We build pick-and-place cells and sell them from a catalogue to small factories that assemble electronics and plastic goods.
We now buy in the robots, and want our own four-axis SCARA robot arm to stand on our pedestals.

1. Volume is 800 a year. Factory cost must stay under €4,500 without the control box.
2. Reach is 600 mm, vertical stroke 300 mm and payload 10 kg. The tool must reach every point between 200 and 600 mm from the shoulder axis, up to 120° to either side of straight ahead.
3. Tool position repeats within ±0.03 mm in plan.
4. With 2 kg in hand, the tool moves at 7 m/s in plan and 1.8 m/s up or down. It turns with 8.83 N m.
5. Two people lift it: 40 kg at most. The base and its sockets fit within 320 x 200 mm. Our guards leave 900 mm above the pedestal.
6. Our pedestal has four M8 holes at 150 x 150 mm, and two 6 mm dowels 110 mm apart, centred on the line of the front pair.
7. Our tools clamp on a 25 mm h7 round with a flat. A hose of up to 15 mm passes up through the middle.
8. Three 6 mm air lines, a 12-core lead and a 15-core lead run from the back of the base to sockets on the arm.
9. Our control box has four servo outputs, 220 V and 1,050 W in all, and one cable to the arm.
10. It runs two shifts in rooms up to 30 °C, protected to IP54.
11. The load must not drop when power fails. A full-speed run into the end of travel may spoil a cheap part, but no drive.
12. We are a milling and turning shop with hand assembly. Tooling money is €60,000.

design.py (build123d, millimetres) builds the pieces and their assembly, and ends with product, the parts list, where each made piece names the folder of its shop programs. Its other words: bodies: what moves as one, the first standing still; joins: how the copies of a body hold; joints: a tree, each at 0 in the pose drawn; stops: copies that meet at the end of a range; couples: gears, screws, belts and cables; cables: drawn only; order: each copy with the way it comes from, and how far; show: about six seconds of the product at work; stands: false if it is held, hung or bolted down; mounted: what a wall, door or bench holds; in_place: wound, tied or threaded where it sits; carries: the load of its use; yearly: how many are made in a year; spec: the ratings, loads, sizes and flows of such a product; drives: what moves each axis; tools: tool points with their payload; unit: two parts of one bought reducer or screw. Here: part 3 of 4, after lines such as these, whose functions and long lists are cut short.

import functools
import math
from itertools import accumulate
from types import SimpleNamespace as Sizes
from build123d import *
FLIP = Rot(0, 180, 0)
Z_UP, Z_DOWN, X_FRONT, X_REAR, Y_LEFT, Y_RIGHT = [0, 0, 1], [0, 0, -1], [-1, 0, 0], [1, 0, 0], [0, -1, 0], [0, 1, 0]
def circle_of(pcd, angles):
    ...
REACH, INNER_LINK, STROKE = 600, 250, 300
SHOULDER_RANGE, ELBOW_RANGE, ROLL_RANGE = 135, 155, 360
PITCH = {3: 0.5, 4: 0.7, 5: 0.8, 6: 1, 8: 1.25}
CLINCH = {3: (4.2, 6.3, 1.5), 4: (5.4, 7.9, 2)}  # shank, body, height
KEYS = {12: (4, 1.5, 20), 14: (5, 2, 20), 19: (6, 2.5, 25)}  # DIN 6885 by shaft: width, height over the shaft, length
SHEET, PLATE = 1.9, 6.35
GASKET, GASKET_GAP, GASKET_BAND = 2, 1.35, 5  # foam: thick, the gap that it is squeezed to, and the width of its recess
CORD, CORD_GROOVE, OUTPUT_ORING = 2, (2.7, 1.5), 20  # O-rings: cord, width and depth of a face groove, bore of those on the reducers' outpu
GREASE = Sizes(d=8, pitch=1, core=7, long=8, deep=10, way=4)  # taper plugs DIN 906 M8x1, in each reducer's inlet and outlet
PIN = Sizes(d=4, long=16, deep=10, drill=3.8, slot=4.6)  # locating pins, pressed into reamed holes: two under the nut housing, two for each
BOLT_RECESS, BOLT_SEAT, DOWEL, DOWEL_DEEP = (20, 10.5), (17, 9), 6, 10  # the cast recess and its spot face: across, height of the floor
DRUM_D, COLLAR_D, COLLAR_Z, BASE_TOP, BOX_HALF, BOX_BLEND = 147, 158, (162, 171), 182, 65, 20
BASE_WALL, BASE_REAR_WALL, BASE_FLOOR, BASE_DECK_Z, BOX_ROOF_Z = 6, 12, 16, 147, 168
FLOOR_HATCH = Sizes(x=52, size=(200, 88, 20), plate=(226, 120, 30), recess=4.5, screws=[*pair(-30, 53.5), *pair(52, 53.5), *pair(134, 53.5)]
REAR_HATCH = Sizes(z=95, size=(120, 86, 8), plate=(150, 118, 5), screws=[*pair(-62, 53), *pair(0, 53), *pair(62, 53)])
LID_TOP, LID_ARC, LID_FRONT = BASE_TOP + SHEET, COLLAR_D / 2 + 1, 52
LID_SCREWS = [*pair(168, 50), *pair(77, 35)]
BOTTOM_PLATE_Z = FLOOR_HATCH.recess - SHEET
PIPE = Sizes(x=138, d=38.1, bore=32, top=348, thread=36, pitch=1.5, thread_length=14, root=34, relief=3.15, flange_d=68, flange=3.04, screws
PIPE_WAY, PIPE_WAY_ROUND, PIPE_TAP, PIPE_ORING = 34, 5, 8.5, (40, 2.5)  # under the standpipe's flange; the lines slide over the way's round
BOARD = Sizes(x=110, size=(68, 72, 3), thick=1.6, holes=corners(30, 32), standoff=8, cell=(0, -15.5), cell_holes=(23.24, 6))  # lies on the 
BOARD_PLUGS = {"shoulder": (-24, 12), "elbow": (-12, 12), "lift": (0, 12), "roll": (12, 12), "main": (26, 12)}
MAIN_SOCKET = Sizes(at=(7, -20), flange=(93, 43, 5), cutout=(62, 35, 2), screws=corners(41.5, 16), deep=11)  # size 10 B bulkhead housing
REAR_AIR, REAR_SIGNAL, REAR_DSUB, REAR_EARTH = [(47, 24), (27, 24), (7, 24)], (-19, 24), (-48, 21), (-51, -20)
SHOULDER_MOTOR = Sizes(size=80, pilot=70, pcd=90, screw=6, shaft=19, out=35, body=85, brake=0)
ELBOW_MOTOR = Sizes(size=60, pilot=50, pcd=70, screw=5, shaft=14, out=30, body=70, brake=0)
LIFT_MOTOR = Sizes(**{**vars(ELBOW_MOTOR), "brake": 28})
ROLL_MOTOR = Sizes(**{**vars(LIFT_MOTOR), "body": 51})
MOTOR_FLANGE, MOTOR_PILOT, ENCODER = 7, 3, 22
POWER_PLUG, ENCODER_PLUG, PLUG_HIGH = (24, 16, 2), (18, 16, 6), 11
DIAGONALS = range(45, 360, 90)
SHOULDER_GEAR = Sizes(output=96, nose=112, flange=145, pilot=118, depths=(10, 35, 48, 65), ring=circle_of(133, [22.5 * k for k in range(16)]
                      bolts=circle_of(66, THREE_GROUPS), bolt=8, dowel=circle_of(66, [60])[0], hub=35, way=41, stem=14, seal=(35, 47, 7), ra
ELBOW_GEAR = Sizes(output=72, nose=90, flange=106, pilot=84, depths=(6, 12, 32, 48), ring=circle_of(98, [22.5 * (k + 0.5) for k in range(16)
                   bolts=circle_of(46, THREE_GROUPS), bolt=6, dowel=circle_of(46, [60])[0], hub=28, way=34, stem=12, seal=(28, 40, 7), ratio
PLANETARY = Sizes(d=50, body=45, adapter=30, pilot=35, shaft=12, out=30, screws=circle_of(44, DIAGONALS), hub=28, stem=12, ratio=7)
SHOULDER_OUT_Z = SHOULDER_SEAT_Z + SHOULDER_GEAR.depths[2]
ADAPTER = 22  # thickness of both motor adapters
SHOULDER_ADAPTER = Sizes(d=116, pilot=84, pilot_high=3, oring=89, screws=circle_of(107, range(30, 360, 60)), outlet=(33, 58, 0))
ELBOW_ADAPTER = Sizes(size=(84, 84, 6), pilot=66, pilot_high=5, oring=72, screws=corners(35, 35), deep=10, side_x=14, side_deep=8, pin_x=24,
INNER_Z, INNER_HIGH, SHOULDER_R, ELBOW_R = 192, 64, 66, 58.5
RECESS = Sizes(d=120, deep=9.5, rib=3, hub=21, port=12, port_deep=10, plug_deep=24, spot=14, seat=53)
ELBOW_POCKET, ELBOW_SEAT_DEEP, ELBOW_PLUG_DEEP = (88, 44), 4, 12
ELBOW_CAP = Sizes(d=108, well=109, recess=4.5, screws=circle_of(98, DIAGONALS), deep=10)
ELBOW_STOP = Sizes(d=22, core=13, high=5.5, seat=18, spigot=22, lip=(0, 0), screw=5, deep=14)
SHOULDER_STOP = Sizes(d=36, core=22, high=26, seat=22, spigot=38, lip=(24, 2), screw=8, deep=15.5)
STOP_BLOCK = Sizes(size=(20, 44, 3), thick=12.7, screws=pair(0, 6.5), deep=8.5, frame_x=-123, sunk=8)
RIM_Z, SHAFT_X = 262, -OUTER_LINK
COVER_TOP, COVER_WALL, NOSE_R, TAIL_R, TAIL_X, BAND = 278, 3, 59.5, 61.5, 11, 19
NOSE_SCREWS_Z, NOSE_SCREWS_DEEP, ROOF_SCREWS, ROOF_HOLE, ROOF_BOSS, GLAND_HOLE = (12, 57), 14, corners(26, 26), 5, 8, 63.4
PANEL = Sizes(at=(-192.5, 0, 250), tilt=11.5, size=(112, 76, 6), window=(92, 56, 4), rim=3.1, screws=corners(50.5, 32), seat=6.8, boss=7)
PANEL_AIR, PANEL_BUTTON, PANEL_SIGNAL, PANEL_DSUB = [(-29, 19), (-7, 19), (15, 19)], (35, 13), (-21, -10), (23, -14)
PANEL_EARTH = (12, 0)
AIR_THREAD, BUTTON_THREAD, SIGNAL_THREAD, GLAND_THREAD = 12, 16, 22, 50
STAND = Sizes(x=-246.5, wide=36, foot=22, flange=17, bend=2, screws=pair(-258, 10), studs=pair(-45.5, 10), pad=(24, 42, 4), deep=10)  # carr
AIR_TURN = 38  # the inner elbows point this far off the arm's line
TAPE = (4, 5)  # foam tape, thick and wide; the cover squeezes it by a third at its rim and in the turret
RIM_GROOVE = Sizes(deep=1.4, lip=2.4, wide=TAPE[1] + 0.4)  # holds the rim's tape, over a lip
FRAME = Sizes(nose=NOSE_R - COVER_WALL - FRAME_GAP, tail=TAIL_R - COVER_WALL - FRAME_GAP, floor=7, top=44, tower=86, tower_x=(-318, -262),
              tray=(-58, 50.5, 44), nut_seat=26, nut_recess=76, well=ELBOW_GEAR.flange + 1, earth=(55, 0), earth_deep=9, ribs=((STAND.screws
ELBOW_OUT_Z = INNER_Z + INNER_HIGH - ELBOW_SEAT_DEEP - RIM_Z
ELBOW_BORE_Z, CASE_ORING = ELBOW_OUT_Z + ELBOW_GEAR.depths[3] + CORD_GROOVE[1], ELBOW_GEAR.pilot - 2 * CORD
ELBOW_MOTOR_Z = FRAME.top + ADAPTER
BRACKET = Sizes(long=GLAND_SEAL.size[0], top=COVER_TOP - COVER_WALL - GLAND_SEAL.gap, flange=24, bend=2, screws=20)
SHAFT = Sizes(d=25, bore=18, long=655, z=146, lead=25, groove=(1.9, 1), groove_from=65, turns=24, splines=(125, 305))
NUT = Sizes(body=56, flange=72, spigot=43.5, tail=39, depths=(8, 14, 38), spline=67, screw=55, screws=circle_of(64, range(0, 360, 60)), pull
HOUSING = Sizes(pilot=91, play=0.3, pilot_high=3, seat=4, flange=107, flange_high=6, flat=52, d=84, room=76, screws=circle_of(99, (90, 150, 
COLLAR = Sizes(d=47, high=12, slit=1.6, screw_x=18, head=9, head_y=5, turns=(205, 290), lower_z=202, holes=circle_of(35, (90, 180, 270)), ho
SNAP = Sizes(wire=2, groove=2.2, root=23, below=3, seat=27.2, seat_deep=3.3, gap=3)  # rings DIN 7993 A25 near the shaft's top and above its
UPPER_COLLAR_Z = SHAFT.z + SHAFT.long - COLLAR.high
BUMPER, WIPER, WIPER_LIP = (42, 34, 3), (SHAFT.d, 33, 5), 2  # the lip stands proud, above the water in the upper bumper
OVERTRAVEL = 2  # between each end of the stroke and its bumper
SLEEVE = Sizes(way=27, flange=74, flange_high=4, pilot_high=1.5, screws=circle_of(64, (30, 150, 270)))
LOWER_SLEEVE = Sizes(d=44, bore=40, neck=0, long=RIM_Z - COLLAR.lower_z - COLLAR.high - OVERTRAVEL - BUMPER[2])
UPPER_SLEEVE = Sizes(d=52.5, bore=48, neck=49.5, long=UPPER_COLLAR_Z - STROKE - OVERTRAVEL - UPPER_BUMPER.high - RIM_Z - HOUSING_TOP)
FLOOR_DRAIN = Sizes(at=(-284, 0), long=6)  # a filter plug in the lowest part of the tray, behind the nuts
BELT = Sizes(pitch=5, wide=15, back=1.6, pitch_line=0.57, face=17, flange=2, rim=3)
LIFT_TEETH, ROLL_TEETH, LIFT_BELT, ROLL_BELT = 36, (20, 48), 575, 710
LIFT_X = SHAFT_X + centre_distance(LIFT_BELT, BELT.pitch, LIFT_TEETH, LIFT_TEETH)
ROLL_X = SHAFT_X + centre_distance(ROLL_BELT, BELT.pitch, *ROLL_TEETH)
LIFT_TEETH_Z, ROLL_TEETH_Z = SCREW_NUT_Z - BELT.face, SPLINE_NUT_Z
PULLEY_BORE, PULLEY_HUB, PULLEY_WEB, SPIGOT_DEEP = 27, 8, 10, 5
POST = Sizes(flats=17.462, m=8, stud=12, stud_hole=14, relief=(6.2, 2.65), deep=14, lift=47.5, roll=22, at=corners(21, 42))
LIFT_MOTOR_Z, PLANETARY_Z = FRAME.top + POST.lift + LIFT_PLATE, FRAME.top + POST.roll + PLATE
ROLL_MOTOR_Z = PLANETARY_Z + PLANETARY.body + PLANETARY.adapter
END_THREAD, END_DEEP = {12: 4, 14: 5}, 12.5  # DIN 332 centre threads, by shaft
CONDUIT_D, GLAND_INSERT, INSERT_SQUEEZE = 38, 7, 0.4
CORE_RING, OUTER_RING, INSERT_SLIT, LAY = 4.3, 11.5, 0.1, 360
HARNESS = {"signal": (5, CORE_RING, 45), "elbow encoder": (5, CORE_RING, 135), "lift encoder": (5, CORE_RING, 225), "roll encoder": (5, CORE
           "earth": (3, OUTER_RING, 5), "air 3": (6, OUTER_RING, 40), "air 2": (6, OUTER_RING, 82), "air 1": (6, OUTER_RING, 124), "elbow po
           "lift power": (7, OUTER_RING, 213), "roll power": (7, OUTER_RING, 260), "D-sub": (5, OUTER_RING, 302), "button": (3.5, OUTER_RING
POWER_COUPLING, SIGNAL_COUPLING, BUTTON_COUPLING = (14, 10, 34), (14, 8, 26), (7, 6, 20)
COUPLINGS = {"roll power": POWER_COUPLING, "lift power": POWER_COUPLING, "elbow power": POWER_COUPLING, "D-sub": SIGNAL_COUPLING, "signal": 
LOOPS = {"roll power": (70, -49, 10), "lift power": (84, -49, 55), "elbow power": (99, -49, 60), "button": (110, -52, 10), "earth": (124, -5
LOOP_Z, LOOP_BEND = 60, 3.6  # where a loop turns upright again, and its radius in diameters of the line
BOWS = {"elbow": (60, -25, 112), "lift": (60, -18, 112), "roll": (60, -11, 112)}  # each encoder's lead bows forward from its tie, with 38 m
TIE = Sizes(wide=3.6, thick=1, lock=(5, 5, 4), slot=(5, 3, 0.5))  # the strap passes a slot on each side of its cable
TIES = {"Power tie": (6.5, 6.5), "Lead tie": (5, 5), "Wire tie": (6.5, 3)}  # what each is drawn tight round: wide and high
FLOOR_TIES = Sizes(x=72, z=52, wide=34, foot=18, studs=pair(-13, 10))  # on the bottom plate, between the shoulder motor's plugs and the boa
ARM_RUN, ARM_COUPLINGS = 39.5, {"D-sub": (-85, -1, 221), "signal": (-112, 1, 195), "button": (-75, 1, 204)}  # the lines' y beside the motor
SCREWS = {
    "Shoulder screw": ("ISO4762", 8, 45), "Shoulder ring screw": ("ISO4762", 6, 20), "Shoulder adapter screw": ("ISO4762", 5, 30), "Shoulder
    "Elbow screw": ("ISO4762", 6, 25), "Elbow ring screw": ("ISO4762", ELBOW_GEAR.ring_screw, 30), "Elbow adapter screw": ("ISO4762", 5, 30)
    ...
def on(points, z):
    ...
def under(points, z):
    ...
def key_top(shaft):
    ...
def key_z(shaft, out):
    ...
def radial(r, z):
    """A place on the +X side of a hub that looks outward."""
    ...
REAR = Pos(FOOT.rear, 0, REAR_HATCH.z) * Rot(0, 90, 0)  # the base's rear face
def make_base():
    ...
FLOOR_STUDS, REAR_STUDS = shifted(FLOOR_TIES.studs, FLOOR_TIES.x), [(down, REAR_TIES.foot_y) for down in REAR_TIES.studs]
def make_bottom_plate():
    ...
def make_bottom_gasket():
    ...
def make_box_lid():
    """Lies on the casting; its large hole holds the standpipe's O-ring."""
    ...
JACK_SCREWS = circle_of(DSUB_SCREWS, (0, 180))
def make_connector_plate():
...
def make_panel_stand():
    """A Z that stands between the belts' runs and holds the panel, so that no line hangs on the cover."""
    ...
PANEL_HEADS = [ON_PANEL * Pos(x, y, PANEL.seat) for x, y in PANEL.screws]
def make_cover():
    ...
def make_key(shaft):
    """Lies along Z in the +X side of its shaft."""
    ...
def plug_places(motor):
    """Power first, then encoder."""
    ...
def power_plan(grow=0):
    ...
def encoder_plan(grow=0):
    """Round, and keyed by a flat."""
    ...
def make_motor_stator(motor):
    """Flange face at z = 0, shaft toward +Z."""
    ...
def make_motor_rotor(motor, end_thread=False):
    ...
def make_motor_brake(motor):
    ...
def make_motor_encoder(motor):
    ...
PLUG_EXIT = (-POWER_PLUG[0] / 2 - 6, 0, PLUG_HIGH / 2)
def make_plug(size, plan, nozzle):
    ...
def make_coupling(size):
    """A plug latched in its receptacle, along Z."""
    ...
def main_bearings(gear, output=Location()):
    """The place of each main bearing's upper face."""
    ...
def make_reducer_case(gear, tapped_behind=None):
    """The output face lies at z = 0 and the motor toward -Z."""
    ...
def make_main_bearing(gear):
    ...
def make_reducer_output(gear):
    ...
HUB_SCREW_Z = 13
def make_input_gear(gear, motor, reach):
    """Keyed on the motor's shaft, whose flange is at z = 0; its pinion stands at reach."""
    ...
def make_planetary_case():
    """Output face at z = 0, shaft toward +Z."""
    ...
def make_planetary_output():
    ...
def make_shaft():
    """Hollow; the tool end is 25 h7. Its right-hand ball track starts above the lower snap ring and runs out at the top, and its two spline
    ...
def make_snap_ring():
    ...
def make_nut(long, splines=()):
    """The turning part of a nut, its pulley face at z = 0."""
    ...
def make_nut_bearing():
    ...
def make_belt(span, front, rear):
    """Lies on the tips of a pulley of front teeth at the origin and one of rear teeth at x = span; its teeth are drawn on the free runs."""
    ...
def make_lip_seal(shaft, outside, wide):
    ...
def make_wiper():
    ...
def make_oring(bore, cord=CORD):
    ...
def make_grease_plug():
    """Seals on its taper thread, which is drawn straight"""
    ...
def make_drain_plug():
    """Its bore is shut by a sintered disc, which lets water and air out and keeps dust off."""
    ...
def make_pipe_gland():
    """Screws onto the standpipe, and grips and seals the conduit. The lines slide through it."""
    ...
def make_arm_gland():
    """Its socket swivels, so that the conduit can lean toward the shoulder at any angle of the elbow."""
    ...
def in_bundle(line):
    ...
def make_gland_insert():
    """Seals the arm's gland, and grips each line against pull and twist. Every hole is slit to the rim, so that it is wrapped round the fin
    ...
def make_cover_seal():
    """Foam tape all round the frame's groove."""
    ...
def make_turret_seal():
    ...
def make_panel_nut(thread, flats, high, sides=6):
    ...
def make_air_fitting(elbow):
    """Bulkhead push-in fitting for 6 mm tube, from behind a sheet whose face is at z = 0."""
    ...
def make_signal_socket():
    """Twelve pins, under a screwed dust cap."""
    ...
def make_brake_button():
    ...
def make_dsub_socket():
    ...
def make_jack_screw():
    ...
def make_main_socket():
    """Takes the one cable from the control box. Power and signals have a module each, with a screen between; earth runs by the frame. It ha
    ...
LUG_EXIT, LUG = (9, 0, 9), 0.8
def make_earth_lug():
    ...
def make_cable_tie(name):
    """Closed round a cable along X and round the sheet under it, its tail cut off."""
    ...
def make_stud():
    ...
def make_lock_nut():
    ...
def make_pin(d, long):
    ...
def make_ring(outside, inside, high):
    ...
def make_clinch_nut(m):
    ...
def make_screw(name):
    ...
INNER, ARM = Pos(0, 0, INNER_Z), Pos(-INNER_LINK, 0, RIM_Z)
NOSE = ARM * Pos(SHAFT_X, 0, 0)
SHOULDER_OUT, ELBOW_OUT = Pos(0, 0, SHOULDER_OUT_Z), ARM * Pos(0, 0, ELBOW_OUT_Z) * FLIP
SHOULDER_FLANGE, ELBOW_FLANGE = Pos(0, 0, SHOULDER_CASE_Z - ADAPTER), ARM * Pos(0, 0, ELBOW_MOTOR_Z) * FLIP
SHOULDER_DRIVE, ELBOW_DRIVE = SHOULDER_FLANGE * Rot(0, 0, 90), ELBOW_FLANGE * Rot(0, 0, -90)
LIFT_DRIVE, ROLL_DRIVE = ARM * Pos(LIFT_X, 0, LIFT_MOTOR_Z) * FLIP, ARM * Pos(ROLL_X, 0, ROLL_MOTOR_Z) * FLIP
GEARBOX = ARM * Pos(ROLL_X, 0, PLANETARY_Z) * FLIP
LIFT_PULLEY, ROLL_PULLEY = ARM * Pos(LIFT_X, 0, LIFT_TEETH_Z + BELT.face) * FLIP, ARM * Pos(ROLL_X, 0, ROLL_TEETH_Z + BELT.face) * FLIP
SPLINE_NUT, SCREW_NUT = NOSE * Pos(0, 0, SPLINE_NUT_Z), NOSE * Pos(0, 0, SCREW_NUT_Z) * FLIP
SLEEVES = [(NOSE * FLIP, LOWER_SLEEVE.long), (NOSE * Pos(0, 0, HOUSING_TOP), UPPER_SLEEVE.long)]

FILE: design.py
COLLARS = [Pos(-REACH, 0, COLLAR.lower_z + COLLAR.high) * Rot(0, 0, COLLAR.turns[0]) * Rot(180, 0, 0), Pos(-REACH, 0, UPPER_COLLAR_Z) * Rot(0, 0, COLLAR.turns[1])]
STOPS, HANGING_STOP = [INNER * place for place in ELBOW_STOP_SEATS], INNER * SHOULDER_STOP_SEAT
BLOCK = ARM * Pos(STOP_BLOCK.frame_x, 0, STOP_BLOCK.sunk) * FLIP
GREASE_PORTS = [INNER * Pos(0, 0, INNER_HIGH - RECESS.port_deep - 2), INNER * Pos(-INNER_LINK, 0, ELBOW_POCKET[1]) * FLIP,
                SHOULDER_FLANGE * grease_outlet(SHOULDER_ADAPTER)[1], ELBOW_FLANGE * grease_outlet(ELBOW_ADAPTER)[1]]
PIPE_FOOT, BRIDGE, PANEL_FACE = Pos(PIPE.x, 0, LID_TOP), ARM * Pos(0, 0, BRACKET.top), ARM * PANEL_SEAT
LEGS = [ARM * Pos(0, side * BRACKET_HALF, LEG_Z) * Rot(0, 0, 90 + side * 90) * Rot(90, 0, 0) for side in (-1, 1)]

PINS = [*[NOSE * place for place in on(HOUSING.pins, FRAME.tower)], *[ELBOW_FLANGE * place for place in ADAPTER_PINS]]
PLATE_FACE = REAR * Pos(0, 0, SHEET)
BEHIND = Pos(0, 0, -SHEET) * FLIP  # from a sheet's face to its back
ON_BOARD = Pos(BOARD.x, 0, BOTTOM_PLATE_Z + BOARD.standoff) * Rot(0, 0, 90)
DRIVES = [(SHOULDER_DRIVE, SHOULDER_MOTOR), (ELBOW_DRIVE, ELBOW_MOTOR), (LIFT_DRIVE, LIFT_MOTOR), (ROLL_DRIVE, ROLL_MOTOR)]
PLUGS = [drive * place for drive, motor in DRIVES for place in plug_places(motor)]
REAR_FITTINGS = [PLATE_FACE * Pos(*p) for p in REAR_AIR]
PANEL_FITTINGS = [PANEL_FACE * Pos(*p) * Rot(0, 0, AIR_TURN) for p in PANEL_AIR]
SIGNALS = [PLATE_FACE * Pos(*REAR_SIGNAL), PANEL_FACE * Pos(*PANEL_SIGNAL)]
DSUBS = [PLATE_FACE * Pos(*REAR_DSUB) * Rot(0, 0, 90), PANEL_FACE * Pos(*PANEL_DSUB)]
JACKS = [place * Pos(*p) for place in DSUBS for p in JACK_SCREWS]
BUTTON, MAIN = PANEL_FACE * Pos(*PANEL_BUTTON), PLATE_FACE * Pos(*MAIN_SOCKET.at)
EARTHS = [PLATE_FACE * Pos(*REAR_EARTH) * FLIP * Rot(0, 0, 90), BRIDGE * ARM_EARTH * Rot(0, 0, 90), PANEL_FACE * Pos(*PANEL_EARTH) * FLIP * Rot(0, 0, 180)]
LUGS = [*[place * Pos(0, 0, SHEET) for place in EARTHS], ARM * Pos(*FRAME.earth, FRAME.top) * Rot(0, 0, -90)]
STAND_STUDS = [PANEL_FACE * place for place in under(STAND.studs, 0)]
REAR_BRACKET, FLOOR_BRACKET = Pos(REAR.position), Pos(FLOOR_TIES.x, 0, FLOOR_HATCH.recess)
TIE_STUDS = [*on(FLOOR_STUDS, BOTTOM_PLATE_Z), *[PLATE_FACE * place for place in under(REAR_STUDS, 0)]]
TIED = dict(zip(("elbow encoder", "lift encoder", "roll encoder", "elbow power", "lift power", "roll power", "button", "signal", "D-sub"),
                [(tie, bracket * place) for bracket, ties in ((FLOOR_BRACKET, WEB_TIES), (REAR_BRACKET, SHELF_TIES + UPRIGHT_TIES)) for tie, place in ties]))
IN_BASE = {line: Pos(*LOOPS[line][:2], LOOP_Z + 5 + size[2] / 2) * Rot(0, 0, -math.copysign(90, LOOPS[line][1])) for line, size in COUPLINGS.items()}
IN_ARM = {line: ARM * Pos(x, side * ARM_RUN, z) * Rot(0, -90, 0) * Rot(0, 0, 180) for line, (x, side, z) in ARM_COUPLINGS.items()}


def screws(name, *patterns):
    """Copies of a screw; each pattern is a frame, the places in it, and the height at which the heads bear."""
    return [frame * Pos(x, y, z) * make_screw(name) for frame, points, z in patterns for x, y in points]


def copies_at(piece, places):
    return [place * piece for place in places]


def couplings(size):
    return copies_at(make_coupling(size), [place for places in (IN_BASE, IN_ARM) for line, place in places.items() if COUPLINGS[line] == size])


def cable_ties(name):
    return copies_at(make_cable_tie(name), [place for tie, place in TIED.values() if tie == name])


def flange_screws(drive, motor):
    return drive * FLIP, circle_of(motor.pcd, DIAGONALS), MOTOR_FLANGE


def on_key(place, shaft, z, name):
    return place * radial(key_top(shaft) + SCREWS[name][2], z) * make_screw(name)


def keyed(place, shaft, out):
    return place * Pos(0, 0, key_z(shaft, out)) * make_key(shaft)


def in_groove(place, z):
    return place * Pos(0, 0, z - CORD_GROOVE[1] / 2)


def in_adapter(place, gear):
    return place * Pos(0, 0, ADAPTER + (SHOULDER_ADAPTER if gear is SHOULDER_GEAR else ELBOW_ADAPTER).pilot_high - gear.seal[2])


if __name__ == "__main__":
    assembly = Compound(children=[
        Location() * make_base(),  # Base-1
        Pos(FLOOR_HATCH.x, 0, FLOOR_HATCH.recess) * make_bottom_gasket(),  # Bottom gasket-1
        Pos(0, 0, BOTTOM_PLATE_Z) * make_bottom_plate(),  # Bottom plate-1
        *copies_at(make_ring(CLINCH[3][0], 3, BOARD.standoff), [ON_BOARD * place for place in on(BOARD.holes, -BOARD.standoff)]),  # Standoff
        ON_BOARD * make_encoder_board(),  # Encoder board-1
        *screws("Board screw", (ON_BOARD, BOARD.holes, BOARD.thick)),  # Board screw
        *screws("Base screw", (Rot(180, 0, 0), FLOOR_HATCH.screws, -BOTTOM_PLATE_Z), (PLATE_FACE, REAR_HATCH.screws, 0)),  # Base screw
        REAR * Pos(0, 0, -GASKET) * make_rear_gasket(),  # Rear gasket-1
        REAR * make_connector_plate(),  # Connector plate-1
        MAIN * make_main_socket(),  # Main socket-1
        *screws("Socket screw", (MAIN, MAIN_SOCKET.screws, 4)),  # Socket screw
        *copies_at(make_air_fitting(False), REAR_FITTINGS),  # Straight air fitting
        FLOOR_BRACKET * make_floor_tie_bracket(),  # Floor tie bracket-1
        REAR_BRACKET * make_rear_tie_bracket(),  # Rear tie bracket-1
        *copies_at(make_stud(), TIE_STUDS),  # Tie stud
        *copies_at(make_lock_nut(), [place * Pos(0, 0, 2 * SHEET) for place in TIE_STUDS]),  # Tie nut
        *cable_ties("Power tie"),  # Power tie
        *cable_ties("Lead tie"),  # Lead tie
        *cable_ties("Wire tie"),  # Wire tie
        Pos(0, 0, BASE_TOP) * make_box_lid(),  # Box lid-1
        *screws("Lid screw", (Location(), LID_SCREWS, LID_TOP)),  # Lid screw
        PIPE_FOOT * Pos(0, 0, -SHEET / 2) * make_oring(*PIPE_ORING),  # Pipe O-ring-1
        PIPE_FOOT * make_pipe_flange(),  # Pipe flange-1
        PIPE_FOOT * make_standpipe(),  # Standpipe-1
        *screws("Pipe screw", (PIPE_FOOT, PIPE.screws, PIPE.flange)),  # Pipe screw
        PIPE_FOOT * Pos(0, 0, PIPE_LONG - PIPE.thread_length) * make_pipe_gland(),  # Pipe gland-1

        SHOULDER_OUT * make_reducer_case(SHOULDER_GEAR, SHOULDER_ADAPTER.screws),  # Shoulder reducer case-1
        *copies_at(make_main_bearing(SHOULDER_GEAR), main_bearings(SHOULDER_GEAR, SHOULDER_OUT)),  # Shoulder main bearing
        SHOULDER_OUT * make_reducer_output(SHOULDER_GEAR),  # Shoulder reducer output-1
        *screws("Shoulder ring screw", (SHOULDER_OUT, SHOULDER_GEAR.ring, -SHOULDER_GEAR.depths[1] - SHOULDER_GEAR.ring_sunk)),  # Shoulder ring screw
        SHOULDER_FLANGE * make_shoulder_adapter(),  # Shoulder adapter-1
        in_groove(SHOULDER_FLANGE, ADAPTER) * make_oring(SHOULDER_ADAPTER.oring),  # Shoulder O-ring-1
        in_adapter(SHOULDER_FLANGE, SHOULDER_GEAR) * make_lip_seal(*SHOULDER_GEAR.seal),  # Shoulder lip seal-1
        *screws("Shoulder adapter screw", (SHOULDER_FLANGE * FLIP, SHOULDER_ADAPTER.screws, 0)),  # Shoulder adapter screw
        SHOULDER_DRIVE * make_motor_stator(SHOULDER_MOTOR),  # Shoulder stator-1
        SHOULDER_DRIVE * make_motor_rotor(SHOULDER_MOTOR),  # Shoulder rotor-1
        SHOULDER_DRIVE * make_motor_encoder(SHOULDER_MOTOR),  # Shoulder encoder-1
        *screws("Shoulder motor screw", flange_screws(*DRIVES[0])),  # Shoulder motor screw
        keyed(SHOULDER_DRIVE, SHOULDER_MOTOR.shaft, SHOULDER_MOTOR.out),  # Key 6-1
        SHOULDER_DRIVE * make_input_gear(SHOULDER_GEAR, SHOULDER_MOTOR, ADAPTER + SHOULDER_GEAR.depths[3] - 8),  # Shoulder input gear-1

        INNER * make_inner_arm(),  # Inner arm-1
        *screws("Shoulder screw", (INNER, SHOULDER_GEAR.bolts, RECESS.seat)),  # Shoulder screw
        *copies_at(make_grease_plug(), GREASE_PORTS),  # Grease plug
        *copies_at(make_pin(DOWEL, 16), [SHOULDER_OUT * Pos(*SHOULDER_GEAR.dowel, -8), ELBOW_OUT * Pos(*ELBOW_GEAR.dowel, -8)]),  # Dowel
        *copies_at(make_oring(OUTPUT_ORING), [in_groove(SHOULDER_OUT, 0), in_groove(ELBOW_OUT, 0)]),  # Output O-ring
        *copies_at(make_stop_bush(), STOPS),  # Stop bush
        *copies_at(make_stop_ring(), STOPS),  # Stop ring
        *screws("Stop screw", *[(place, [(0, 0)], stop_top(ELBOW_STOP)) for place in STOPS]),  # Stop screw
        HANGING_STOP * make_shoulder_stop_bush(),  # Shoulder stop bush-1
        HANGING_STOP * make_shoulder_stop_ring(),  # Shoulder stop ring-1
        *screws("Shoulder stop screw", (HANGING_STOP, [(0, 0)], stop_top(SHOULDER_STOP))),  # Shoulder stop screw
        *screws("Elbow screw", (ELBOW_OUT, ELBOW_GEAR.bolts, INNER_HIGH - ELBOW_SEAT_DEEP - ELBOW_POCKET[1])),  # Elbow screw
        INNER * Pos(-INNER_LINK, 0, ELBOW_CAP.recess) * FLIP * make_elbow_cap(),  # Elbow cap-1
        *screws("Cap screw", (INNER * Pos(-INNER_LINK, 0, ELBOW_CAP.recess) * FLIP, ELBOW_CAP.screws, SHEET)),  # Cap screw

        ARM * make_frame(),  # Frame-1
        BLOCK * make_stop_block(),  # Stop block-1
        *screws("Block screw", (BLOCK, STOP_BLOCK.screws, STOP_BLOCK.thick)),  # Block screw
        ARM * Pos(*FLOOR_DRAIN.at) * FLIP * make_drain_plug(),  # Drain plug-1
        ELBOW_OUT * make_reducer_case(ELBOW_GEAR),  # Elbow reducer case-1
        *copies_at(make_main_bearing(ELBOW_GEAR), main_bearings(ELBOW_GEAR, ELBOW_OUT)),  # Elbow main bearing
        ELBOW_OUT * make_reducer_output(ELBOW_GEAR),  # Elbow reducer output-1
        *screws("Elbow ring screw", (ELBOW_OUT, ELBOW_GEAR.ring, -ELBOW_GEAR.depths[1])),  # Elbow ring screw
        in_groove(ARM, ELBOW_BORE_Z) * make_oring(CASE_ORING),  # Case O-ring-1
        ELBOW_FLANGE * make_elbow_adapter(),  # Elbow adapter-1
        in_groove(ELBOW_FLANGE, ADAPTER) * make_oring(ELBOW_ADAPTER.oring),  # Elbow O-ring-1
        in_adapter(ELBOW_FLANGE, ELBOW_GEAR) * make_lip_seal(*ELBOW_GEAR.seal),  # Elbow lip seal-1
        *screws("Elbow adapter screw", (ARM, ELBOW_ADAPTER.screws, ELBOW_MOTOR_Z)),  # Elbow adapter screw
        ELBOW_DRIVE * make_motor_stator(ELBOW_MOTOR),  # Elbow stator-1
        ELBOW_DRIVE * make_motor_rotor(ELBOW_MOTOR),  # Elbow rotor-1
        ELBOW_DRIVE * make_motor_encoder(ELBOW_MOTOR),  # Elbow encoder-1
        ELBOW_DRIVE * make_input_gear(ELBOW_GEAR, ELBOW_MOTOR, ELBOW_MOTOR_Z - ELBOW_OUT_Z - 8),  # Elbow input gear-1
        *[keyed(drive, motor.shaft, motor.out) for drive, motor in DRIVES[1:]],  # Key 5
        *[on_key(drive, motor.shaft, HUB_SCREW_Z, "Hub set screw") for drive, motor in (DRIVES[0], DRIVES[1], DRIVES[3])],  # Hub set screw
        *screws("Motor screw", flange_screws(*DRIVES[1]), flange_screws(*DRIVES[3])),  # Motor screw

        Pos(-REACH, 0, SHAFT.z) * make_shaft(),  # Shaft-1
        SPLINE_NUT * make_nut(NUT.spline, SHAFT.splines),  # Spline nut-1
        SCREW_NUT * make_nut(NUT.screw),  # Screw nut-1
        *copies_at(make_nut_bearing(), [SPLINE_NUT, SCREW_NUT]),  # Nut bearing
        NOSE * Pos(0, 0, FRAME.tower) * make_nut_housing(),  # Nut housing-1
        *screws("Flange screw", (SPLINE_NUT, NUT.screws, -NUT.depths[0]), (SCREW_NUT, NUT.screws, -NUT.depths[0]), (NOSE, HOUSING.screws, FRAME.tower + HOUSING.flange_high)),  # Flange screw
        NOSE * Pos(0, 0, ROLL_TEETH_Z) * make_roll_nut_pulley(),  # Roll nut pulley-1
        *screws("Roll pulley screw", (SPLINE_NUT, NUT.pulley, PULLEY_WEB)),  # Roll pulley screw
        NOSE * Pos(0, 0, LIFT_TEETH_Z) * make_lift_nut_pulley(),  # Lift nut pulley-1
        *screws("Lift pulley screw", (SCREW_NUT, NUT.pulley, BELT.face + BELT.flange)),  # Lift pulley screw
        SLEEVES[0][0] * make_lower_sleeve(),  # Lower sleeve-1
        SLEEVES[1][0] * make_upper_sleeve(),  # Upper sleeve-1
        *screws("Sleeve screw", *[(place, SLEEVE.screws, SLEEVE.flange_high) for place, _ in SLEEVES]),  # Sleeve screw
        *copies_at(make_felt_ring(), [place * Pos(0, 0, long - SEALS_DEEP) for place, long in SLEEVES]),  # Felt ring
        *copies_at(make_wiper(), [place * Pos(0, 0, long - WIPER[2]) for place, long in SLEEVES]),  # Wiper
        SLEEVES[0][0] * Pos(0, 0, LOWER_SLEEVE.long) * make_bumper(),  # Bumper-1
        SLEEVES[1][0] * Pos(0, 0, UPPER_SLEEVE.long) * Rot(0, 0, 90) * make_upper_bumper(),  # Upper bumper-1
        *copies_at(make_stop_collar(), COLLARS),  # Stop collar
        *copies_at(make_screw("Collar screw"), [place * COLLAR_SCREW for place in COLLARS]),  # Collar screw
        *copies_at(make_snap_ring(), [place * Pos(0, 0, COLLAR.high - SNAP.below) for place in COLLARS]),  # Snap ring

        *copies_at(make_lift_post(), [ARM * place for place in on(POSTS[:4], FRAME.top)]),  # Lift post
        *copies_at(make_roll_post(), [ARM * place for place in on(POSTS[4:], FRAME.top)]),  # Roll post
        LIFT_DRIVE * make_lift_plate(),  # Lift plate-1
        GEARBOX * make_roll_plate(),  # Roll plate-1
        *copies_at(make_ring(10, 5.3, 1), [place * FLIP * Pos(*p) for place in (LIFT_DRIVE, GEARBOX) for p in POST.at]),  # Washer
        *screws("Post screw", (LIFT_DRIVE * FLIP, POST.at, 1), (GEARBOX * FLIP, POST.at, 1)),  # Post screw
        LIFT_DRIVE * make_motor_stator(LIFT_MOTOR),  # Lift stator-1
        LIFT_DRIVE * make_motor_rotor(LIFT_MOTOR, end_thread=True),  # Lift rotor-1
        LIFT_DRIVE * make_motor_brake(LIFT_MOTOR),  # Lift brake-1
        LIFT_DRIVE * make_motor_encoder(LIFT_MOTOR),  # Lift encoder-1
        *screws("Plate screw", flange_screws(*DRIVES[2])),  # Plate screw
        LIFT_PULLEY * make_lift_motor_pulley(),  # Lift motor pulley-1
        ARM * Pos(LIFT_X, 0, LIFT_TEETH_Z) * make_lift_pulley_flange(),  # Lift pulley flange-1
        *screws("Lift end screw", (LIFT_PULLEY, [(0, 0)], BELT.face + BELT.flange)),  # Lift end screw
        NOSE * Pos(0, 0, LIFT_TEETH_Z + 1) * make_belt(LIFT_X - SHAFT_X, LIFT_TEETH, LIFT_TEETH),  # Lift belt-1
        ROLL_DRIVE * make_motor_stator(ROLL_MOTOR),  # Roll stator-1
        ROLL_DRIVE * make_motor_rotor(ROLL_MOTOR),  # Roll rotor-1
        ROLL_DRIVE * make_motor_brake(ROLL_MOTOR),  # Roll brake-1
        ROLL_DRIVE * make_motor_encoder(ROLL_MOTOR),  # Roll encoder-1
        ROLL_DRIVE * make_input_gear(PLANETARY, ROLL_MOTOR, 52),  # Planetary sun-1
        GEARBOX * make_planetary_case(),  # Planetary case-1
        GEARBOX * make_planetary_output(),  # Planetary output-1
        *screws("Gearbox screw", (GEARBOX, PLANETARY.screws, PLATE)),  # Gearbox screw
        keyed(GEARBOX, PLANETARY.shaft, PLANETARY.out),  # Key 4-1
        ROLL_PULLEY * make_roll_motor_pulley(),  # Roll motor pulley-1
        ARM * Pos(ROLL_X, 0, ROLL_TEETH_Z) * make_roll_pulley_flange(),  # Roll pulley flange-1
        *screws("Roll end screw", (ROLL_PULLEY, [(0, 0)], BELT.face + BELT.flange)),  # Roll end screw
        *[on_key(place, shaft, SET_SCREW_Z, "Set screw") for place, shaft in ((LIFT_PULLEY, LIFT_MOTOR.shaft), (ROLL_PULLEY, PLANETARY.shaft))],  # Set screw
        NOSE * Pos(0, 0, ROLL_TEETH_Z + 1) * make_belt(ROLL_X - SHAFT_X, *ROLL_TEETH[::-1]),  # Roll belt-1
        *copies_at(make_plug(POWER_PLUG, power_plan, 10), PLUGS[::2]),  # Motor plug
        *copies_at(make_plug(ENCODER_PLUG, encoder_plan, 8), PLUGS[1::2]),  # Encoder plug
        *couplings(POWER_COUPLING),  # Power coupling
        *couplings(SIGNAL_COUPLING),  # Signal coupling
        *couplings(BUTTON_COUPLING),  # Button coupling

        *copies_at(make_bracket_leg(), LEGS),  # Bracket leg
        *screws("Leg screw", *[(place, LEG_SCREWS, PLATE) for place in LEGS]),  # Leg screw
        *screws("Bracket screw", *[(place, LEG_TOP_SCREWS, PLATE) for place in LEGS]),  # Bracket screw
        *copies_at(make_pin(PIN.d, PIN.long), [place * Pos(0, 0, -PIN.deep) for place in PINS]),  # Locating pin
        BRIDGE * make_conduit_bracket(),  # Conduit bracket-1
        BRIDGE * make_arm_gland(),  # Arm gland-1
        BRIDGE * BEHIND * make_panel_nut(GLAND_THREAD, 58, 7, 8),  # Gland nut-1
        BRIDGE * Pos(0, 0, -3) * FLIP * make_gland_insert(),  # Gland insert-1
        ARM * Pos(0, 0, RIM_GROOVE.lip) * make_cover_seal(),  # Cover seal-1
        BRIDGE * make_gland_seal(),  # Gland seal-1
        SLEEVES[1][0] * Pos(0, 0, UPPER_SLEEVE.long - NECK_LONG) * make_turret_seal(),  # Turret seal-1
        ARM * make_cover(),  # Cover-1
        *copies_at(make_screw("Cover screw"), [ARM * place for place in (*on(ROOF_SCREWS, COVER_TOP), *NOSE_SCREWS)]),  # Cover screw
        PANEL_FACE * make_panel_gasket(),  # Panel gasket-1
        PANEL_FACE * Pos(0, 0, -SHEET) * make_user_panel(),  # User panel-1
        *copies_at(make_screw("Panel screw"), [ARM * place for place in PANEL_HEADS]),  # Panel screw
        *copies_at(make_air_fitting(True), PANEL_FITTINGS),  # Elbow air fitting
        *copies_at(make_panel_nut(AIR_THREAD, 14, 5), REAR_FITTINGS + PANEL_FITTINGS),  # Air fitting nut
        *copies_at(make_signal_socket(), SIGNALS),  # Signal socket
        *copies_at(make_panel_nut(SIGNAL_THREAD, 26, 4), [place * BEHIND for place in SIGNALS]),  # Signal socket nut
        *copies_at(make_dsub_socket(), DSUBS),  # D-sub socket
        *copies_at(make_jack_screw(), [place * Pos(0, 0, 1) for place in JACKS]),  # Jack screw
        *copies_at(make_panel_nut(3, 5.5, 2.4), [place * BEHIND for place in JACKS]),  # Jack nut
        BUTTON * make_brake_button(),  # Brake button-1
        BUTTON * BEHIND * make_panel_nut(BUTTON_THREAD, 19, 3),  # Button nut-1
        *copies_at(make_stud(), EARTHS),  # Earth stud
        *copies_at(make_earth_lug(), LUGS),  # Earth lug
        *copies_at(make_lock_nut(), [place * Pos(0, 0, LUG) for place in LUGS[:3]]),  # Earth nut
        *screws("Earth screw", (LUGS[3], [(0, 0)], LUG)),  # Earth screw
        ARM * make_panel_stand(),  # Panel stand-1
        *screws("Stand screw", (ARM, STAND.screws, FRAME.rib_top + SHEET)),  # Stand screw
        *copies_at(make_stud(), STAND_STUDS),  # Stand stud
        *copies_at(make_lock_nut(), [place * Pos(0, 0, 2 * SHEET) for place in STAND_STUDS]),  # Stand nut
        *copies_at(make_clinch_nut(4), [place * BEHIND for place in (*[MAIN * Pos(*p) for p in MAIN_SOCKET.screws], *[BRIDGE * p for p in on(ROOF_SCREWS, 0) + BRACKET_SCREWS])]),  # Clinch nut M4
        *copies_at(make_clinch_nut(3), [PANEL_FACE * Pos(*p) * BEHIND for p in PANEL.screws]),  # Clinch nut M3
    ])


def many(name, *numbers):
    """Copies by name: many("Pin", 3) gives the first three, many("Pin", 2, 4) the second to the fourth."""
    first, last = numbers if len(numbers) == 2 else (1, numbers[0])
    return [f"{name}-{k}" for k in range(first, last + 1)]


def ones(*names):
    return [f"{name}-1" for name in names]


def xyz(vector):
    return [round(v, 3) for v in vector]


def axis_of(place, way=1):
    return [round(way * v, 4) for v in Plane(place).z_dir]


def put(copies, way=None, travel=30):
    copies = [copies] if isinstance(copies, str) else copies
    return {"put": copies, "from": way, "travel": travel} if way else {"put": copies}


def group(name, *steps):
    return {"group": name, "steps": list(steps)}


def made(folder, material, finish):
    return {"folder": folder, "material": material, "finish": finish}


def bought(name, finish, material, grams, threads=()):
    return {"bought": name, "finish": finish, "material": material, "grams": grams, **({"threads": list(threads)} if threads else {})}


def female(m, points, z0, z1, pitch=None):
    return [{"male": False, "d": m, "pitch": pitch or PITCH[m], "from": [x, y, z0], "to": [x, y, z1]} for x, y in points]


def male(d, pitch, z0, z1):
    return [{"male": True, "d": d, "pitch": pitch, "from": [0, 0, z0], "to": [0, 0, z1]}]


def locknut(d, pitch, high, material, grams):
    return bought(f"locknut M{d}x{pitch}", "black plastic" if material == "PA6" else "nickel", material, grams, female(d, [(0, 0)], 0, high, pitch))

def servo(axis, name, stator, rotor, brake=0, threads=()):
    parts = {f"{axis} stator": bought(name, "#2b2d30 paint", "aluminium", stator), f"{axis} rotor": bought(name, "steel", "steel", rotor, threads), f"{axis} encoder": bought(name, "#8c1f1a plastic", "PA6-GF30", 90)}
    return {**parts, f"{axis} brake": bought(name, "#4a4d52 paint", "steel", brake)} if brake else parts


def end_thread(unit):
    return female(END_THREAD[unit.shaft], [(0, 0)], unit.out, unit.out - END_DEEP)


def cycloidal(axis, name, gear, grams, case_threads=()):
    case, bearing, output, pinion = grams
    return {f"{axis} reducer case": bought(name, "#6c6e72 paint", "steel", case, case_threads), f"{axis} main bearing": bought(name, "steel", "bearing steel 100Cr6", bearing),
            f"{axis} reducer output": bought(name, "steel", "steel", output, female(gear.bolt, gear.bolts, 0, -2 * gear.bolt - 1)),
            f"{axis} input gear": bought(name, "steel", "case-hardening steel 16MnCr5", pinion, hub_thread(gear))}


def hub_thread(gear):
    return [{"male": False, "d": 4, "pitch": PITCH[4], "from": [gear.hub / 2, 0, HUB_SCREW_Z], "to": [gear.hub / 2 - 4.5, 0, HUB_SCREW_Z]}]


WHITE, CAST, BAR, STEEL_SHEET = "#dcdcda paint", "aluminium A356", "aluminium 6061-T6", "steel DC01"
PLANETARY_NAME = f"planetary gearbox size 50, {PLANETARY.ratio}:1, 15 N m"
SPLINE_NAME = "ball screw spline 25 x 25, 655 long, rust-proofed, with compact rotary nuts (body 56) for 5300 rpm, profiled seals and sealed support bearings"
PANEL_UP, PANEL_DOWN = axis_of(PANEL_FACE), axis_of(PANEL_FACE, -1)
ROLL_RATIO = PLANETARY.ratio * ROLL_TEETH[1] / ROLL_TEETH[0]


def rating(motor_torque, ratio, efficiency, start=3):
    """A servo gives three times its rated torque for a start, unless its driver is set lower."""
    return {"rated": round(motor_torque * ratio * efficiency, 1), "peak": round(start * motor_torque * ratio * efficiency, 1)}


# The conduit's centre line, from the standpipe's gland to the one over the elbow: body, x, z, and its lean from upright toward the front.
# It hangs free between its glands; each point is given to the link that it moves most like
ARCH = [("base", PIPE.x, 364, 0), ("base", 131, 491, 19), ("inner arm", -83, 649, 90), ("inner arm", -225, 613, 130), ("inner arm", -INNER_LINK, 559, 180)]
ARCH_RUN = [0, *accumulate(math.dist(a[1:3], b[1:3]) for a, b in zip(ARCH, ARCH[1:]))]


def arch(radius=0, angle=0):
    """A line through the conduit. The bundle is laid with one full turn, so that each line passes both the inside and the outside of the bend."""
    points = []
    for (body, x, z, lean), run in zip(ARCH, ARCH_RUN):
        place = Pos(x, 0, z) * Rot(0, -lean, 0) * Rot(0, 0, angle + LAY * run / ARCH_RUN[-1])
        winding = radius * math.radians(LAY) / ARCH_RUN[-1] if 0 < run < ARCH_RUN[-1] else 0
        points.append(leaves(body, place, (radius, 0, 0), Vector(0, winding, 1).normalized()))
    return points


def leaves(body, place, point, way):
    """A cable's point on a piece, from the piece's own coordinates."""
    return [body, xyz((place * Pos(*point)).position), xyz((place * Pos(*way)).position - place.position)]


def in_base(point, way):
    return ["base", xyz(point), xyz(way)]


def in_arm(point, way):
    return ["outer arm", xyz((ARM * Pos(*point)).position), list(way)]


def from_main(down, across):
    return leaves("base", MAIN, (down, across, -MAIN_SOCKET.deep), Z_DOWN)


def at_board(name, way=Z_UP):
    return leaves("base", ON_BOARD, (*BOARD_PLUGS[name], BOARD.thick + 6), way)


def at_tie(line):
    """The button's lead and the earth wire lie side by side in theirs."""
    tie, place = TIED["button" if line == "earth" else line]
    wide, high = TIES[tie]
    return leaves("base", place, (0, (wide - high) / (-2 if line == "earth" else 2), high / 2), X_REAR)


def bowed(name):
    return [at_board(name), at_tie(f"{name} encoder"), in_base(BOWS[name], Z_UP)]


def at_lug(k, way):
    return leaves("outer arm" if k else "base", LUGS[k], LUG_EXIT, way)


def to_plug(k):
    return leaves("base" if k < 2 else "outer arm", PLUGS[k], PLUG_EXIT, X_REAR)


def cable(d, finish, *through):
    return {"d": d, "finish": finish, "through": list(through)}


def coupled(body, place, line):
    """Where a line enters its coupling, and where it leaves it."""
    return [leaves(body, place, (0, 0, end * COUPLINGS[line][2] / 2), Z_UP) for end in (-1, 1)]


def loop(line, *start):
    """From the connector plate forward through its tie, down, and up again at a side wall."""
    (x, y, heading), bend, tie = LOOPS[line], LOOP_BEND * HARNESS[line][0], at_tie(line)
    across = Vector(*circle_of(2 * bend, [heading])[0])
    up, drop = Vector(x, y, LOOP_Z), max(0, tie[1][2] - 1.5 * bend - LOOP_Z)
    return [*start, tie, in_base(up + across * 2 + (0, 0, drop), Z_DOWN), in_base(up + across - (0, 0, bend), -across.normalized()), in_base(up, Z_UP)]


def over(line, *start):
    """From the base up the standpipe, over the arch and through the insert into the outer arm."""
    a, b = in_bundle(line)
    rise = [in_base((PIPE.x + a, b, z), Z_UP) for z in (BOX_ROOF_Z, PIPE.top)]
    fall = [in_arm((-a, b, BRACKET.top - drop), Z_DOWN) for drop in (2, 3 + GLAND_INSERT)]
    return [*start, *rise, *arch(*HARNESS[line][1:]), *fall]


def whole(line, finish, start, *end):
    return cable(HARNESS[line][0], finish, *over(line, *start), *end)


def parted(line, finish, start, *end):
    """A socket's tail as far as its coupling, the harness, and for a line to the user panel that socket's tail."""
    d, (enters, goes_on) = HARNESS[line][0], coupled("base", IN_BASE[line], line)
    tail = cable(d, finish, *loop(line, start), enters)
    if line not in IN_ARM:
        return [tail, whole(line, finish, [goes_on], *end)]
    (_, side, z), (ends, starts) = ARM_COUPLINGS[line], coupled("outer arm", IN_ARM[line], line)
    return [tail, whole(line, finish, [goes_on], *along(side, z, -55), ends), cable(d, finish, starts, *end)]


def along(side, z, *xs):
    """Forward, in the gap between the motors and the cover."""
    return [in_arm((x, side * ARM_RUN, z), X_FRONT) for x in xs]


POWER, ENCODER_LEAD, USER, AIR, EARTH = "#e07b1a rubber", "#2f8f46 rubber", "grey rubber", "#2d6fd1 plastic", "#b5c21e plastic"

product = {
    "name": "Four-axis SCARA robot arm, 600 mm reach, 10 kg",
    "yearly": 800,
    # The three castings are heat treated to T6 before they are milled; their material is listed without the temper
    "pieces": {
        "Base": made("base", CAST, WHITE), "Inner arm": made("inner_arm", CAST, WHITE), "Frame": made("frame", CAST, WHITE), "Cover": made("cover", "ABS V0", WHITE),
        "Bottom plate": made("bottom_plate", STEEL_SHEET, WHITE), "Box lid": made("box_lid", STEEL_SHEET, WHITE), "Connector plate": made("connector_plate", STEEL_SHEET, "zinc steel"),
        "Bottom gasket": made("bottom_gasket", "foam", "black foam"), "Rear gasket": made("rear_gasket", "foam", "black foam"),
        "Pipe flange": made("pipe_flange", "stainless steel 304", "stainless steel"), "Standpipe": made("standpipe", "stainless steel 304", "stainless steel"),
        "Stop block": made("stop_block", "aluminium 1050-H14", "aluminium"), "Stop bush": made("stop_bush", "steel C45", "zinc steel"), "Stop ring": made("stop_ring", "TPU", "grey rubber"),
        "Shoulder stop bush": made("shoulder_stop_bush", "mild steel S235", "zinc steel"), "Shoulder stop ring": made("shoulder_stop_ring", "TPU", "grey rubber"),
        "Bumper": made("bumper", "rubber NBR", "light grey rubber"), "Upper bumper": made("upper_bumper", "TPU", "grey rubber"),
        "Encoder board": made("encoder_board", "FR4", "green"), "Elbow cap": made("elbow_cap", "aluminium 5052-H32", WHITE),
        "Shoulder adapter": made("shoulder_adapter", BAR, "aluminium"), "Elbow adapter": made("elbow_adapter", BAR, "aluminium"), "Nut housing": made("nut_housing", BAR, "aluminium"),
        "Lower sleeve": made("lower_sleeve", BAR, "aluminium"), "Upper sleeve": made("upper_sleeve", BAR, "aluminium"), "Stop collar": made("stop_collar", "stainless steel 303", "stainless steel"),
        "Roll nut pulley": made("roll_nut_pulley", BAR, "aluminium"), "Lift nut pulley": made("lift_nut_pulley", BAR, "aluminium"),
        "Roll motor pulley": made("roll_motor_pulley", BAR, "aluminium"), "Lift motor pulley": made("lift_motor_pulley", BAR, "aluminium"),
        "Roll pulley flange": made("roll_pulley_flange", BAR, "aluminium"), "Lift pulley flange": made("lift_pulley_flange", BAR, "aluminium"),
        "Lift post": made("lift_post", BAR, "aluminium"), "Roll post": made("roll_post", BAR, "aluminium"),
        "Lift plate": made("lift_plate", BAR, "aluminium"), "Roll plate": made("roll_plate", BAR, "aluminium"),
        "Conduit bracket": made("conduit_bracket", STEEL_SHEET, "zinc steel"), "Bracket leg": made("bracket_leg", BAR, "aluminium"),
        "User panel": made("user_panel", STEEL_SHEET, "nickel"), "Panel gasket": made("panel_gasket", "foam", "grey foam"), "Panel stand": made("panel_stand", STEEL_SHEET, "zinc steel"),
        "Gland seal": made("gland_seal", "foam", "black foam"), "Felt ring": made("felt_ring", "felt", "grey felt"),
        "Floor tie bracket": made("floor_tie_bracket", STEEL_SHEET, "zinc steel"), "Rear tie bracket": made("rear_tie_bracket", STEEL_SHEET, "zinc steel"),
        **servo("Shoulder", "AC servo motor 80 mm, 220 V 750 W, 2.39 N m, with absolute encoder", 1900, 650),
        **servo("Elbow", "AC servo motor 60 mm, 220 V 400 W, 1.27 N m, with absolute encoder", 900, 320),
        **servo("Lift", "AC servo motor 60 mm, 220 V 400 W, 1.27 N m, with absolute encoder and 24 V brake", 900, 340, 420, end_thread(LIFT_MOTOR)),
        **servo("Roll", "AC servo motor 60 mm, 220 V 200 W, 0.64 N m, with absolute encoder and 24 V brake", 600, 230, 420),
        **cycloidal("Shoulder", "RV cycloidal reducer 145 mm, 41:1, 167 N m, with main bearings and input gear", SHOULDER_GEAR, (2200, 150, 2000, 170),
                    female(5, SHOULDER_ADAPTER.screws, -SHOULDER_GEAR.depths[3], 11 - SHOULDER_GEAR.depths[3])),
        **cycloidal("Elbow", "RV cycloidal reducer 106 mm, 41:1, 58 N m, with input gear and crossed roller main bearing 60x90x13 for 450 N m of tilt", ELBOW_GEAR, (880, 300, 900, 90)),
        "Planetary case": bought(PLANETARY_NAME, "steel", "steel", 620, female(4, PLANETARY.screws, 0, -10) + female(5, circle_of(ROLL_MOTOR.pcd, DIAGONALS), PLANETARY_Z - ROLL_MOTOR_Z, PLANETARY_Z - ROLL_MOTOR_Z + 12)),
        "Planetary output": bought(PLANETARY_NAME, "steel", "steel", 190, end_thread(PLANETARY)), "Planetary sun": bought(PLANETARY_NAME, "steel", "steel", 80, hub_thread(PLANETARY)),
        "Shaft": bought(SPLINE_NAME, "chrome", "bearing steel 100Cr6", 1170), "Nut bearing": bought(SPLINE_NAME, "steel", "bearing steel 100Cr6", 275),
        "Spline nut": bought(SPLINE_NAME, "steel", "bearing steel 100Cr6", 460, female(5, NUT.pulley, 0, -NUT.pulley_deep)),
        "Screw nut": bought(SPLINE_NAME, "steel", "bearing steel 100Cr6", 400, female(5, NUT.pulley, 0, -NUT.pulley_deep)),
        "Lift belt": bought(f"toothed belt HTD {LIFT_BELT}-5M-{BELT.wide}", "black rubber", "rubber CR", 32),
        "Roll belt": bought(f"high-power toothed belt HTD {ROLL_BELT}-5M-{BELT.wide}", "black rubber", "rubber CR", 40),
        **{f"Key {wide}": bought(f"parallel key DIN 6885 A {wide}x{wide}x{long}", "steel", "steel C45", round(wide * wide * long * 0.0075, 1)) for wide, _, long in KEYS.values()},
        "Shoulder lip seal": bought("rotary shaft seal 35x47x7 NBR", "black rubber", "rubber NBR", 9), "Elbow lip seal": bought("rotary shaft seal 28x40x7 NBR", "black rubber", "rubber NBR", 8),
        "Wiper": bought("shaft wiper seal 25x33x5/7 NBR", "black rubber", "rubber NBR", 4),
        "Shoulder O-ring": {"bought": f"ORING {SHOULDER_ADAPTER.oring}x{CORD}"}, "Elbow O-ring": {"bought": f"ORING {ELBOW_ADAPTER.oring}x{CORD}"}, "Output O-ring": {"bought": f"ORING {OUTPUT_ORING}x{CORD}"},
        "Case O-ring": {"bought": f"ORING {CASE_ORING}x{CORD}"}, "Pipe O-ring": {"bought": "ORING {}x{}".format(*PIPE_ORING)},
        "Grease plug": bought("taper screw plug DIN 906 M8x1, with thread sealant", "zinc steel", "steel", 2.5, male(GREASE.d, GREASE.pitch, 0, -GREASE.long)),
        "Drain plug": bought("drain and breather plug M8x1, with sintered filter", "brass", "brass", 5, male(GREASE.d, GREASE.pitch, 0, -FLOOR_DRAIN.long)),
        "Snap ring": bought("round wire snap ring DIN 7993 A25", "steel", "spring steel", 1.9),
        "Motor plug": bought("oblong servo power plug, 6 poles and a screen shell, 250 V 15 A, IP65", "black plastic", "PA6-GF30", 15),
        "Encoder plug": bought("round servo encoder plug, 6 poles and a screen shell, 30 V 1 A, IP65", "black plastic", "PA6-GF30", 10),
        "Power coupling": bought("screened in-line plug and receptacle, 6 poles in a metal shell that clamps the braid, coded, 250 V 9 A", "nickel", "zinc", 16),
        "Signal coupling": bought("in-line plug and receptacle, 16 poles, coded, 50 V 2 A", "black plastic", "PA6", 5),
        "Button coupling": bought("in-line plug and receptacle, 2 poles, 50 V 2 A", "black plastic", "PA6", 1),
        "Main socket": bought("heavy-duty modular connector size 10 B, bulkhead housing with flange gasket, 20 pins 250 V 16 A and 25 pins 4 A", "#8d9196 paint", "aluminium", 210),
        "Pipe gland": bought("conduit gland for 38 mm conduit, female M36x1.5, IP66", "black plastic", "PA6", 55, female(PIPE.thread, [(0, 0)], 0, PIPE.thread_length + 1, PIPE.pitch)),
        "Arm gland": bought("swivel conduit gland M50x1.5 for 38 mm conduit", "black plastic", "PA6", 70, male(GLAND_THREAD, 1.5, 0, -12)), "Gland nut": locknut(GLAND_THREAD, 1.5, 7, "PA6", 7),
        "Gland insert": bought("slit multi-hole sealing insert for a conduit gland, 13 lines", "black rubber", "rubber NBR", 5),
        **{name: bought("self-adhesive EPDM foam tape {} x {}".format(*TAPE), "black foam", "foam", grams) for name, grams in (("Cover seal", 3.5), ("Turret seal", 0.5))},
        "Straight air fitting": bought("push-in bulkhead union for 6 mm tube, M12x1, with face seal", "nickel", "brass", 18, male(AIR_THREAD, 1, -SHEET, 8)),
        "Elbow air fitting": bought("push-in bulkhead elbow for 6 mm tube, M12x1, with face seal", "nickel", "brass", 24, male(AIR_THREAD, 1, -SHEET, 8)), "Air fitting nut": locknut(AIR_THREAD, 1, 5, "brass", 3),
        "Signal socket": bought("circular panel socket, 12 pins, 24 V 2 A, IP67, with dust cap", "nickel", "zinc", 40, male(SIGNAL_THREAD, 1, 0, -9)), "Signal socket nut": locknut(SIGNAL_THREAD, 1, 4, "brass", 7),
        "D-sub socket": bought("potted D-sub socket, 15 pins, 24 V 1 A, IP67 unmated, with flange seal", "nickel", "steel", 9), "Jack screw": bought("D-sub jack screw M3", "nickel", "brass", 1, male(3, PITCH[3], 0, -6)),
        "Jack nut": {"bought": "ISO4032 M3"},  # one flat lies along the socket's body, which keeps it from turning
        "Brake button": bought("push button 16 mm, 24 V 1 A, IP65", "#b9bcc0 plastic", "PA6", 12, male(BUTTON_THREAD, 1, 0, -10)), "Button nut": locknut(BUTTON_THREAD, 1, 3, "brass", 3),
        "Earth lug": bought("ring terminal M4, angled", "tin", "copper", 2), "Earth stud": {"bought": "STUD M4x10"}, "Earth nut": {"bought": "ISO10511 M4"},
        "Stand stud": {"bought": "STUD M4x10"}, "Stand nut": {"bought": "ISO10511 M4"}, "Tie stud": {"bought": "STUD M4x10"}, "Tie nut": {"bought": "ISO10511 M4"},
        **{name: bought(f"cable tie {TIE.wide} wide, closed on {wide} x {high}", "black plastic", "PA6", 0.3) for name, (wide, high) in TIES.items()},
        "Standoff": {"bought": f"STANDOFF M3x{BOARD.standoff}"}, "Clinch nut M4": {"bought": "CLINCH M4"}, "Clinch nut M3": {"bought": "CLINCH M3"},
        "Dowel": {"bought": f"ISO2338 {DOWEL}x16"}, "Locating pin": {"bought": f"ISO2338 {PIN.d}x{PIN.long}"}, "Washer": {"bought": "ISO7089 M5"},
        **{name: {"bought": f"{standard} M{m}x{long}", "finish": "zinc steel"} for name, (standard, m, long) in SCREWS.items()},  # each has a nylon locking patch on its thread
    },
    "bodies": {
        "base": ["Base-1"],
        "shoulder rotor": ones("Shoulder rotor", "Key 6", "Shoulder input gear", "Hub set screw"),
        "inner arm": [*ones("Inner arm", "Shoulder reducer output", "Elbow reducer output", "Elbow cap"), *many("Grease plug", 2), *many("Shoulder screw", 9), *many("Elbow screw", 9), *many("Dowel", 2),
                      *many("Output O-ring", 2), *many("Stop bush", 2), *many("Stop ring", 2), *many("Stop screw", 2), *ones("Shoulder stop bush", "Shoulder stop ring", "Shoulder stop screw"), *many("Cap screw", 4)],
        "outer arm": [*ones("Frame", "Elbow reducer case", "Elbow adapter", "Elbow O-ring", "Elbow lip seal", "Elbow stator", "Elbow encoder", "Nut housing", "Lower sleeve", "Upper sleeve", "Lift plate",
                            "Roll plate", "Lift stator", "Lift brake", "Lift encoder", "Lift belt", "Roll stator", "Roll brake", "Roll encoder", "Planetary case", "Roll belt", "Conduit bracket",
                            "Arm gland", "Gland nut", "Gland insert", "Cover", "Cover seal", "Gland seal", "Turret seal", "Case O-ring", "User panel", "Panel gasket", "Brake button", "Button nut", "Earth screw",
                            "Stop block", "Drain plug", "Bumper", "Upper bumper", "Panel stand"), *many("Stand screw", 2), *many("Stand stud", 2), *many("Stand nut", 2), "Grease plug-4", *many("Signal coupling", 3, 4),
                      *[f"{name}-2" for name in ("Button coupling", "Signal socket", "Signal socket nut", "D-sub socket")], *many("Earth stud", 2, 3), *many("Earth lug", 2, 4), *many("Earth nut", 2, 3),
                      *many("Block screw", 2), "Elbow main bearing-1", *many("Elbow ring screw", 16), *many("Elbow adapter screw", 4), *many("Motor screw", 8), *many("Nut bearing", 2),
                      *many("Flange screw", 16), *many("Sleeve screw", 6), *many("Wiper", 2), *many("Felt ring", 2), *many("Lift post", 4), *many("Roll post", 4), *many("Washer", 8), *many("Post screw", 8),
                      *many("Plate screw", 4), *many("Gearbox screw", 4), *many("Motor plug", 2, 4), *many("Encoder plug", 2, 4), *many("Bracket leg", 2), *many("Leg screw", 4), *many("Cover screw", 6),
                      *many("Bracket screw", 4), *many("Locating pin", 6), *many("Panel screw", 4), *many("Elbow air fitting", 3), *many("Air fitting nut", 4, 6), *many("Jack screw", 3, 4), *many("Jack nut", 3, 4),
                      *many("Clinch nut M4", 5, 12), *many("Clinch nut M3", 4)],
        "elbow rotor": ["Elbow rotor-1", "Key 5-1", "Elbow input gear-1", "Hub set screw-2"],
        "spline nut": ["Spline nut-1", "Roll nut pulley-1", *many("Roll pulley screw", 4)],
        "shaft": ["Shaft-1", *many("Snap ring", 2), *many("Stop collar", 2), *many("Collar screw", 2)],
        "screw nut": ["Screw nut-1", "Lift nut pulley-1", *many("Lift pulley screw", 4)],
        "lift rotor": ["Lift rotor-1", "Key 5-2", "Lift motor pulley-1", "Set screw-1", "Lift pulley flange-1", "Lift end screw-1"],
        "roll pulley": ["Planetary output-1", "Key 4-1", "Roll motor pulley-1", "Set screw-2", "Roll pulley flange-1", "Roll end screw-1"],
        "roll rotor": ["Roll rotor-1", "Key 5-3", "Planetary sun-1", "Hub set screw-3"],
    },
    "joins": [
        ["Standpipe-1", "Pipe flange-1", "weld"],  # TIG fillet
        *[[f"Stop collar-{k}", "Shaft-1", "clamp"] for k in (1, 2)],
        *[[f"Snap ring-{k}", "Shaft-1", "snap"] for k in (1, 2)],
        ["Wiper-1", "Lower sleeve-1", "press"], ["Wiper-2", "Upper sleeve-1", "press"], ["Bumper-1", "Lower sleeve-1", "glue"], ["Upper bumper-1", "Upper sleeve-1", "glue"],
        *[[f"Stop ring-{k}", f"Stop bush-{k}", "glue"] for k in (1, 2)], ["Shoulder stop ring-1", "Shoulder stop bush-1", "glue"],
        *[[f"{axis} lip seal-1", f"{axis} adapter-1", "press"] for axis in ("Shoulder", "Elbow")],
        ["Gland insert-1", "Arm gland-1", "press"],  # the gland's cap squeezes its insert
        ["Cover seal-1", "Frame-1", "glue"], ["Gland seal-1", "Conduit bracket-1", "glue"], ["Turret seal-1", "Upper sleeve-1", "glue"], ["Panel gasket-1", "User panel-1", "glue"],
        ["Dowel-1", "Shoulder reducer output-1", "press"], ["Dowel-2", "Elbow reducer output-1", "press"],
        *[[pin, "Frame-1", "press"] for pin in many("Locating pin", 2)], *[[pin, "Elbow adapter-1", "press"] for pin in many("Locating pin", 3, 6)],
        *[[tie, "Floor tie bracket-1", "tie"] for tie in many("Lead tie", 3)], *[[tie, "Rear tie bracket-1", "tie"] for tie in (*many("Power tie", 3), *many("Lead tie", 4, 5), "Wire tie-1")],
        # Each motor and encoder plug is held by its own latch
        *[[f"{plug}-{k}", f"{axis} {part}-1", "press"] for k, axis in enumerate(("Shoulder", "Elbow", "Lift", "Roll"), 1) for plug, part in (("Motor plug", "stator"), ("Encoder plug", "encoder"))],
        *[[copy, sheet, "press"] for sheet, pressed in (
            ("Bottom plate-1", [*many("Standoff", 4), *many("Tie stud", 2)]), ("Connector plate-1", [*many("Clinch nut M4", 4), "Earth stud-1", *many("Tie stud", 3, 4)]),
            ("Conduit bracket-1", [*many("Clinch nut M4", 5, 12), "Earth stud-2"]), ("User panel-1", [*many("Clinch nut M3", 4), *many("Stand stud", 2), "Earth stud-3"])) for copy in pressed],
    ],
    "joints": [
        {"name": "shoulder", "type": "hinge", "on": "base", "moves": "inner arm", "at": [0, 0, SHOULDER_OUT_Z], "axis": Z_UP, "range": [-SHOULDER_RANGE, SHOULDER_RANGE]},
        {"name": "elbow", "type": "hinge", "on": "inner arm", "moves": "outer arm", "at": xyz(ARM.position), "axis": Z_UP, "range": [-ELBOW_RANGE, ELBOW_RANGE]},
        {"name": "roll", "type": "hinge", "on": "outer arm", "moves": "spline nut", "at": xyz(SPLINE_NUT.position), "axis": Z_UP, "range": [-ROLL_RANGE, ROLL_RANGE]},
        {"name": "lift", "type": "slide", "on": "spline nut", "moves": "shaft", "at": xyz(SPLINE_NUT.position), "axis": Z_UP, "range": [-STROKE - OVERTRAVEL, OVERTRAVEL]},  # the controller uses 0 to -300
        *[{"name": body, "type": "hinge", "on": link, "moves": body, "at": xyz(place.position), "axis": Z_UP} for body, link, place in (
            ("shoulder rotor", "base", SHOULDER_DRIVE), ("elbow rotor", "outer arm", ELBOW_DRIVE), ("screw nut", "outer arm", SCREW_NUT),
            ("lift rotor", "outer arm", LIFT_DRIVE), ("roll pulley", "outer arm", GEARBOX), ("roll rotor", "outer arm", ROLL_DRIVE))],
    ],
    # Beyond the controller's ranges, the shoulder's stop ring meets the base at 136 degrees and the elbow's rings meet their block at 157; a crash at full speed and load ends by 143 and 164.
    "stops": [{"joint": "lift", "at": OVERTRAVEL, "between": ["Stop collar-1", "Bumper-1"]}, {"joint": "lift", "at": -STROKE - OVERTRAVEL, "between": ["Stop collar-2", "Upper bumper-1"]}],
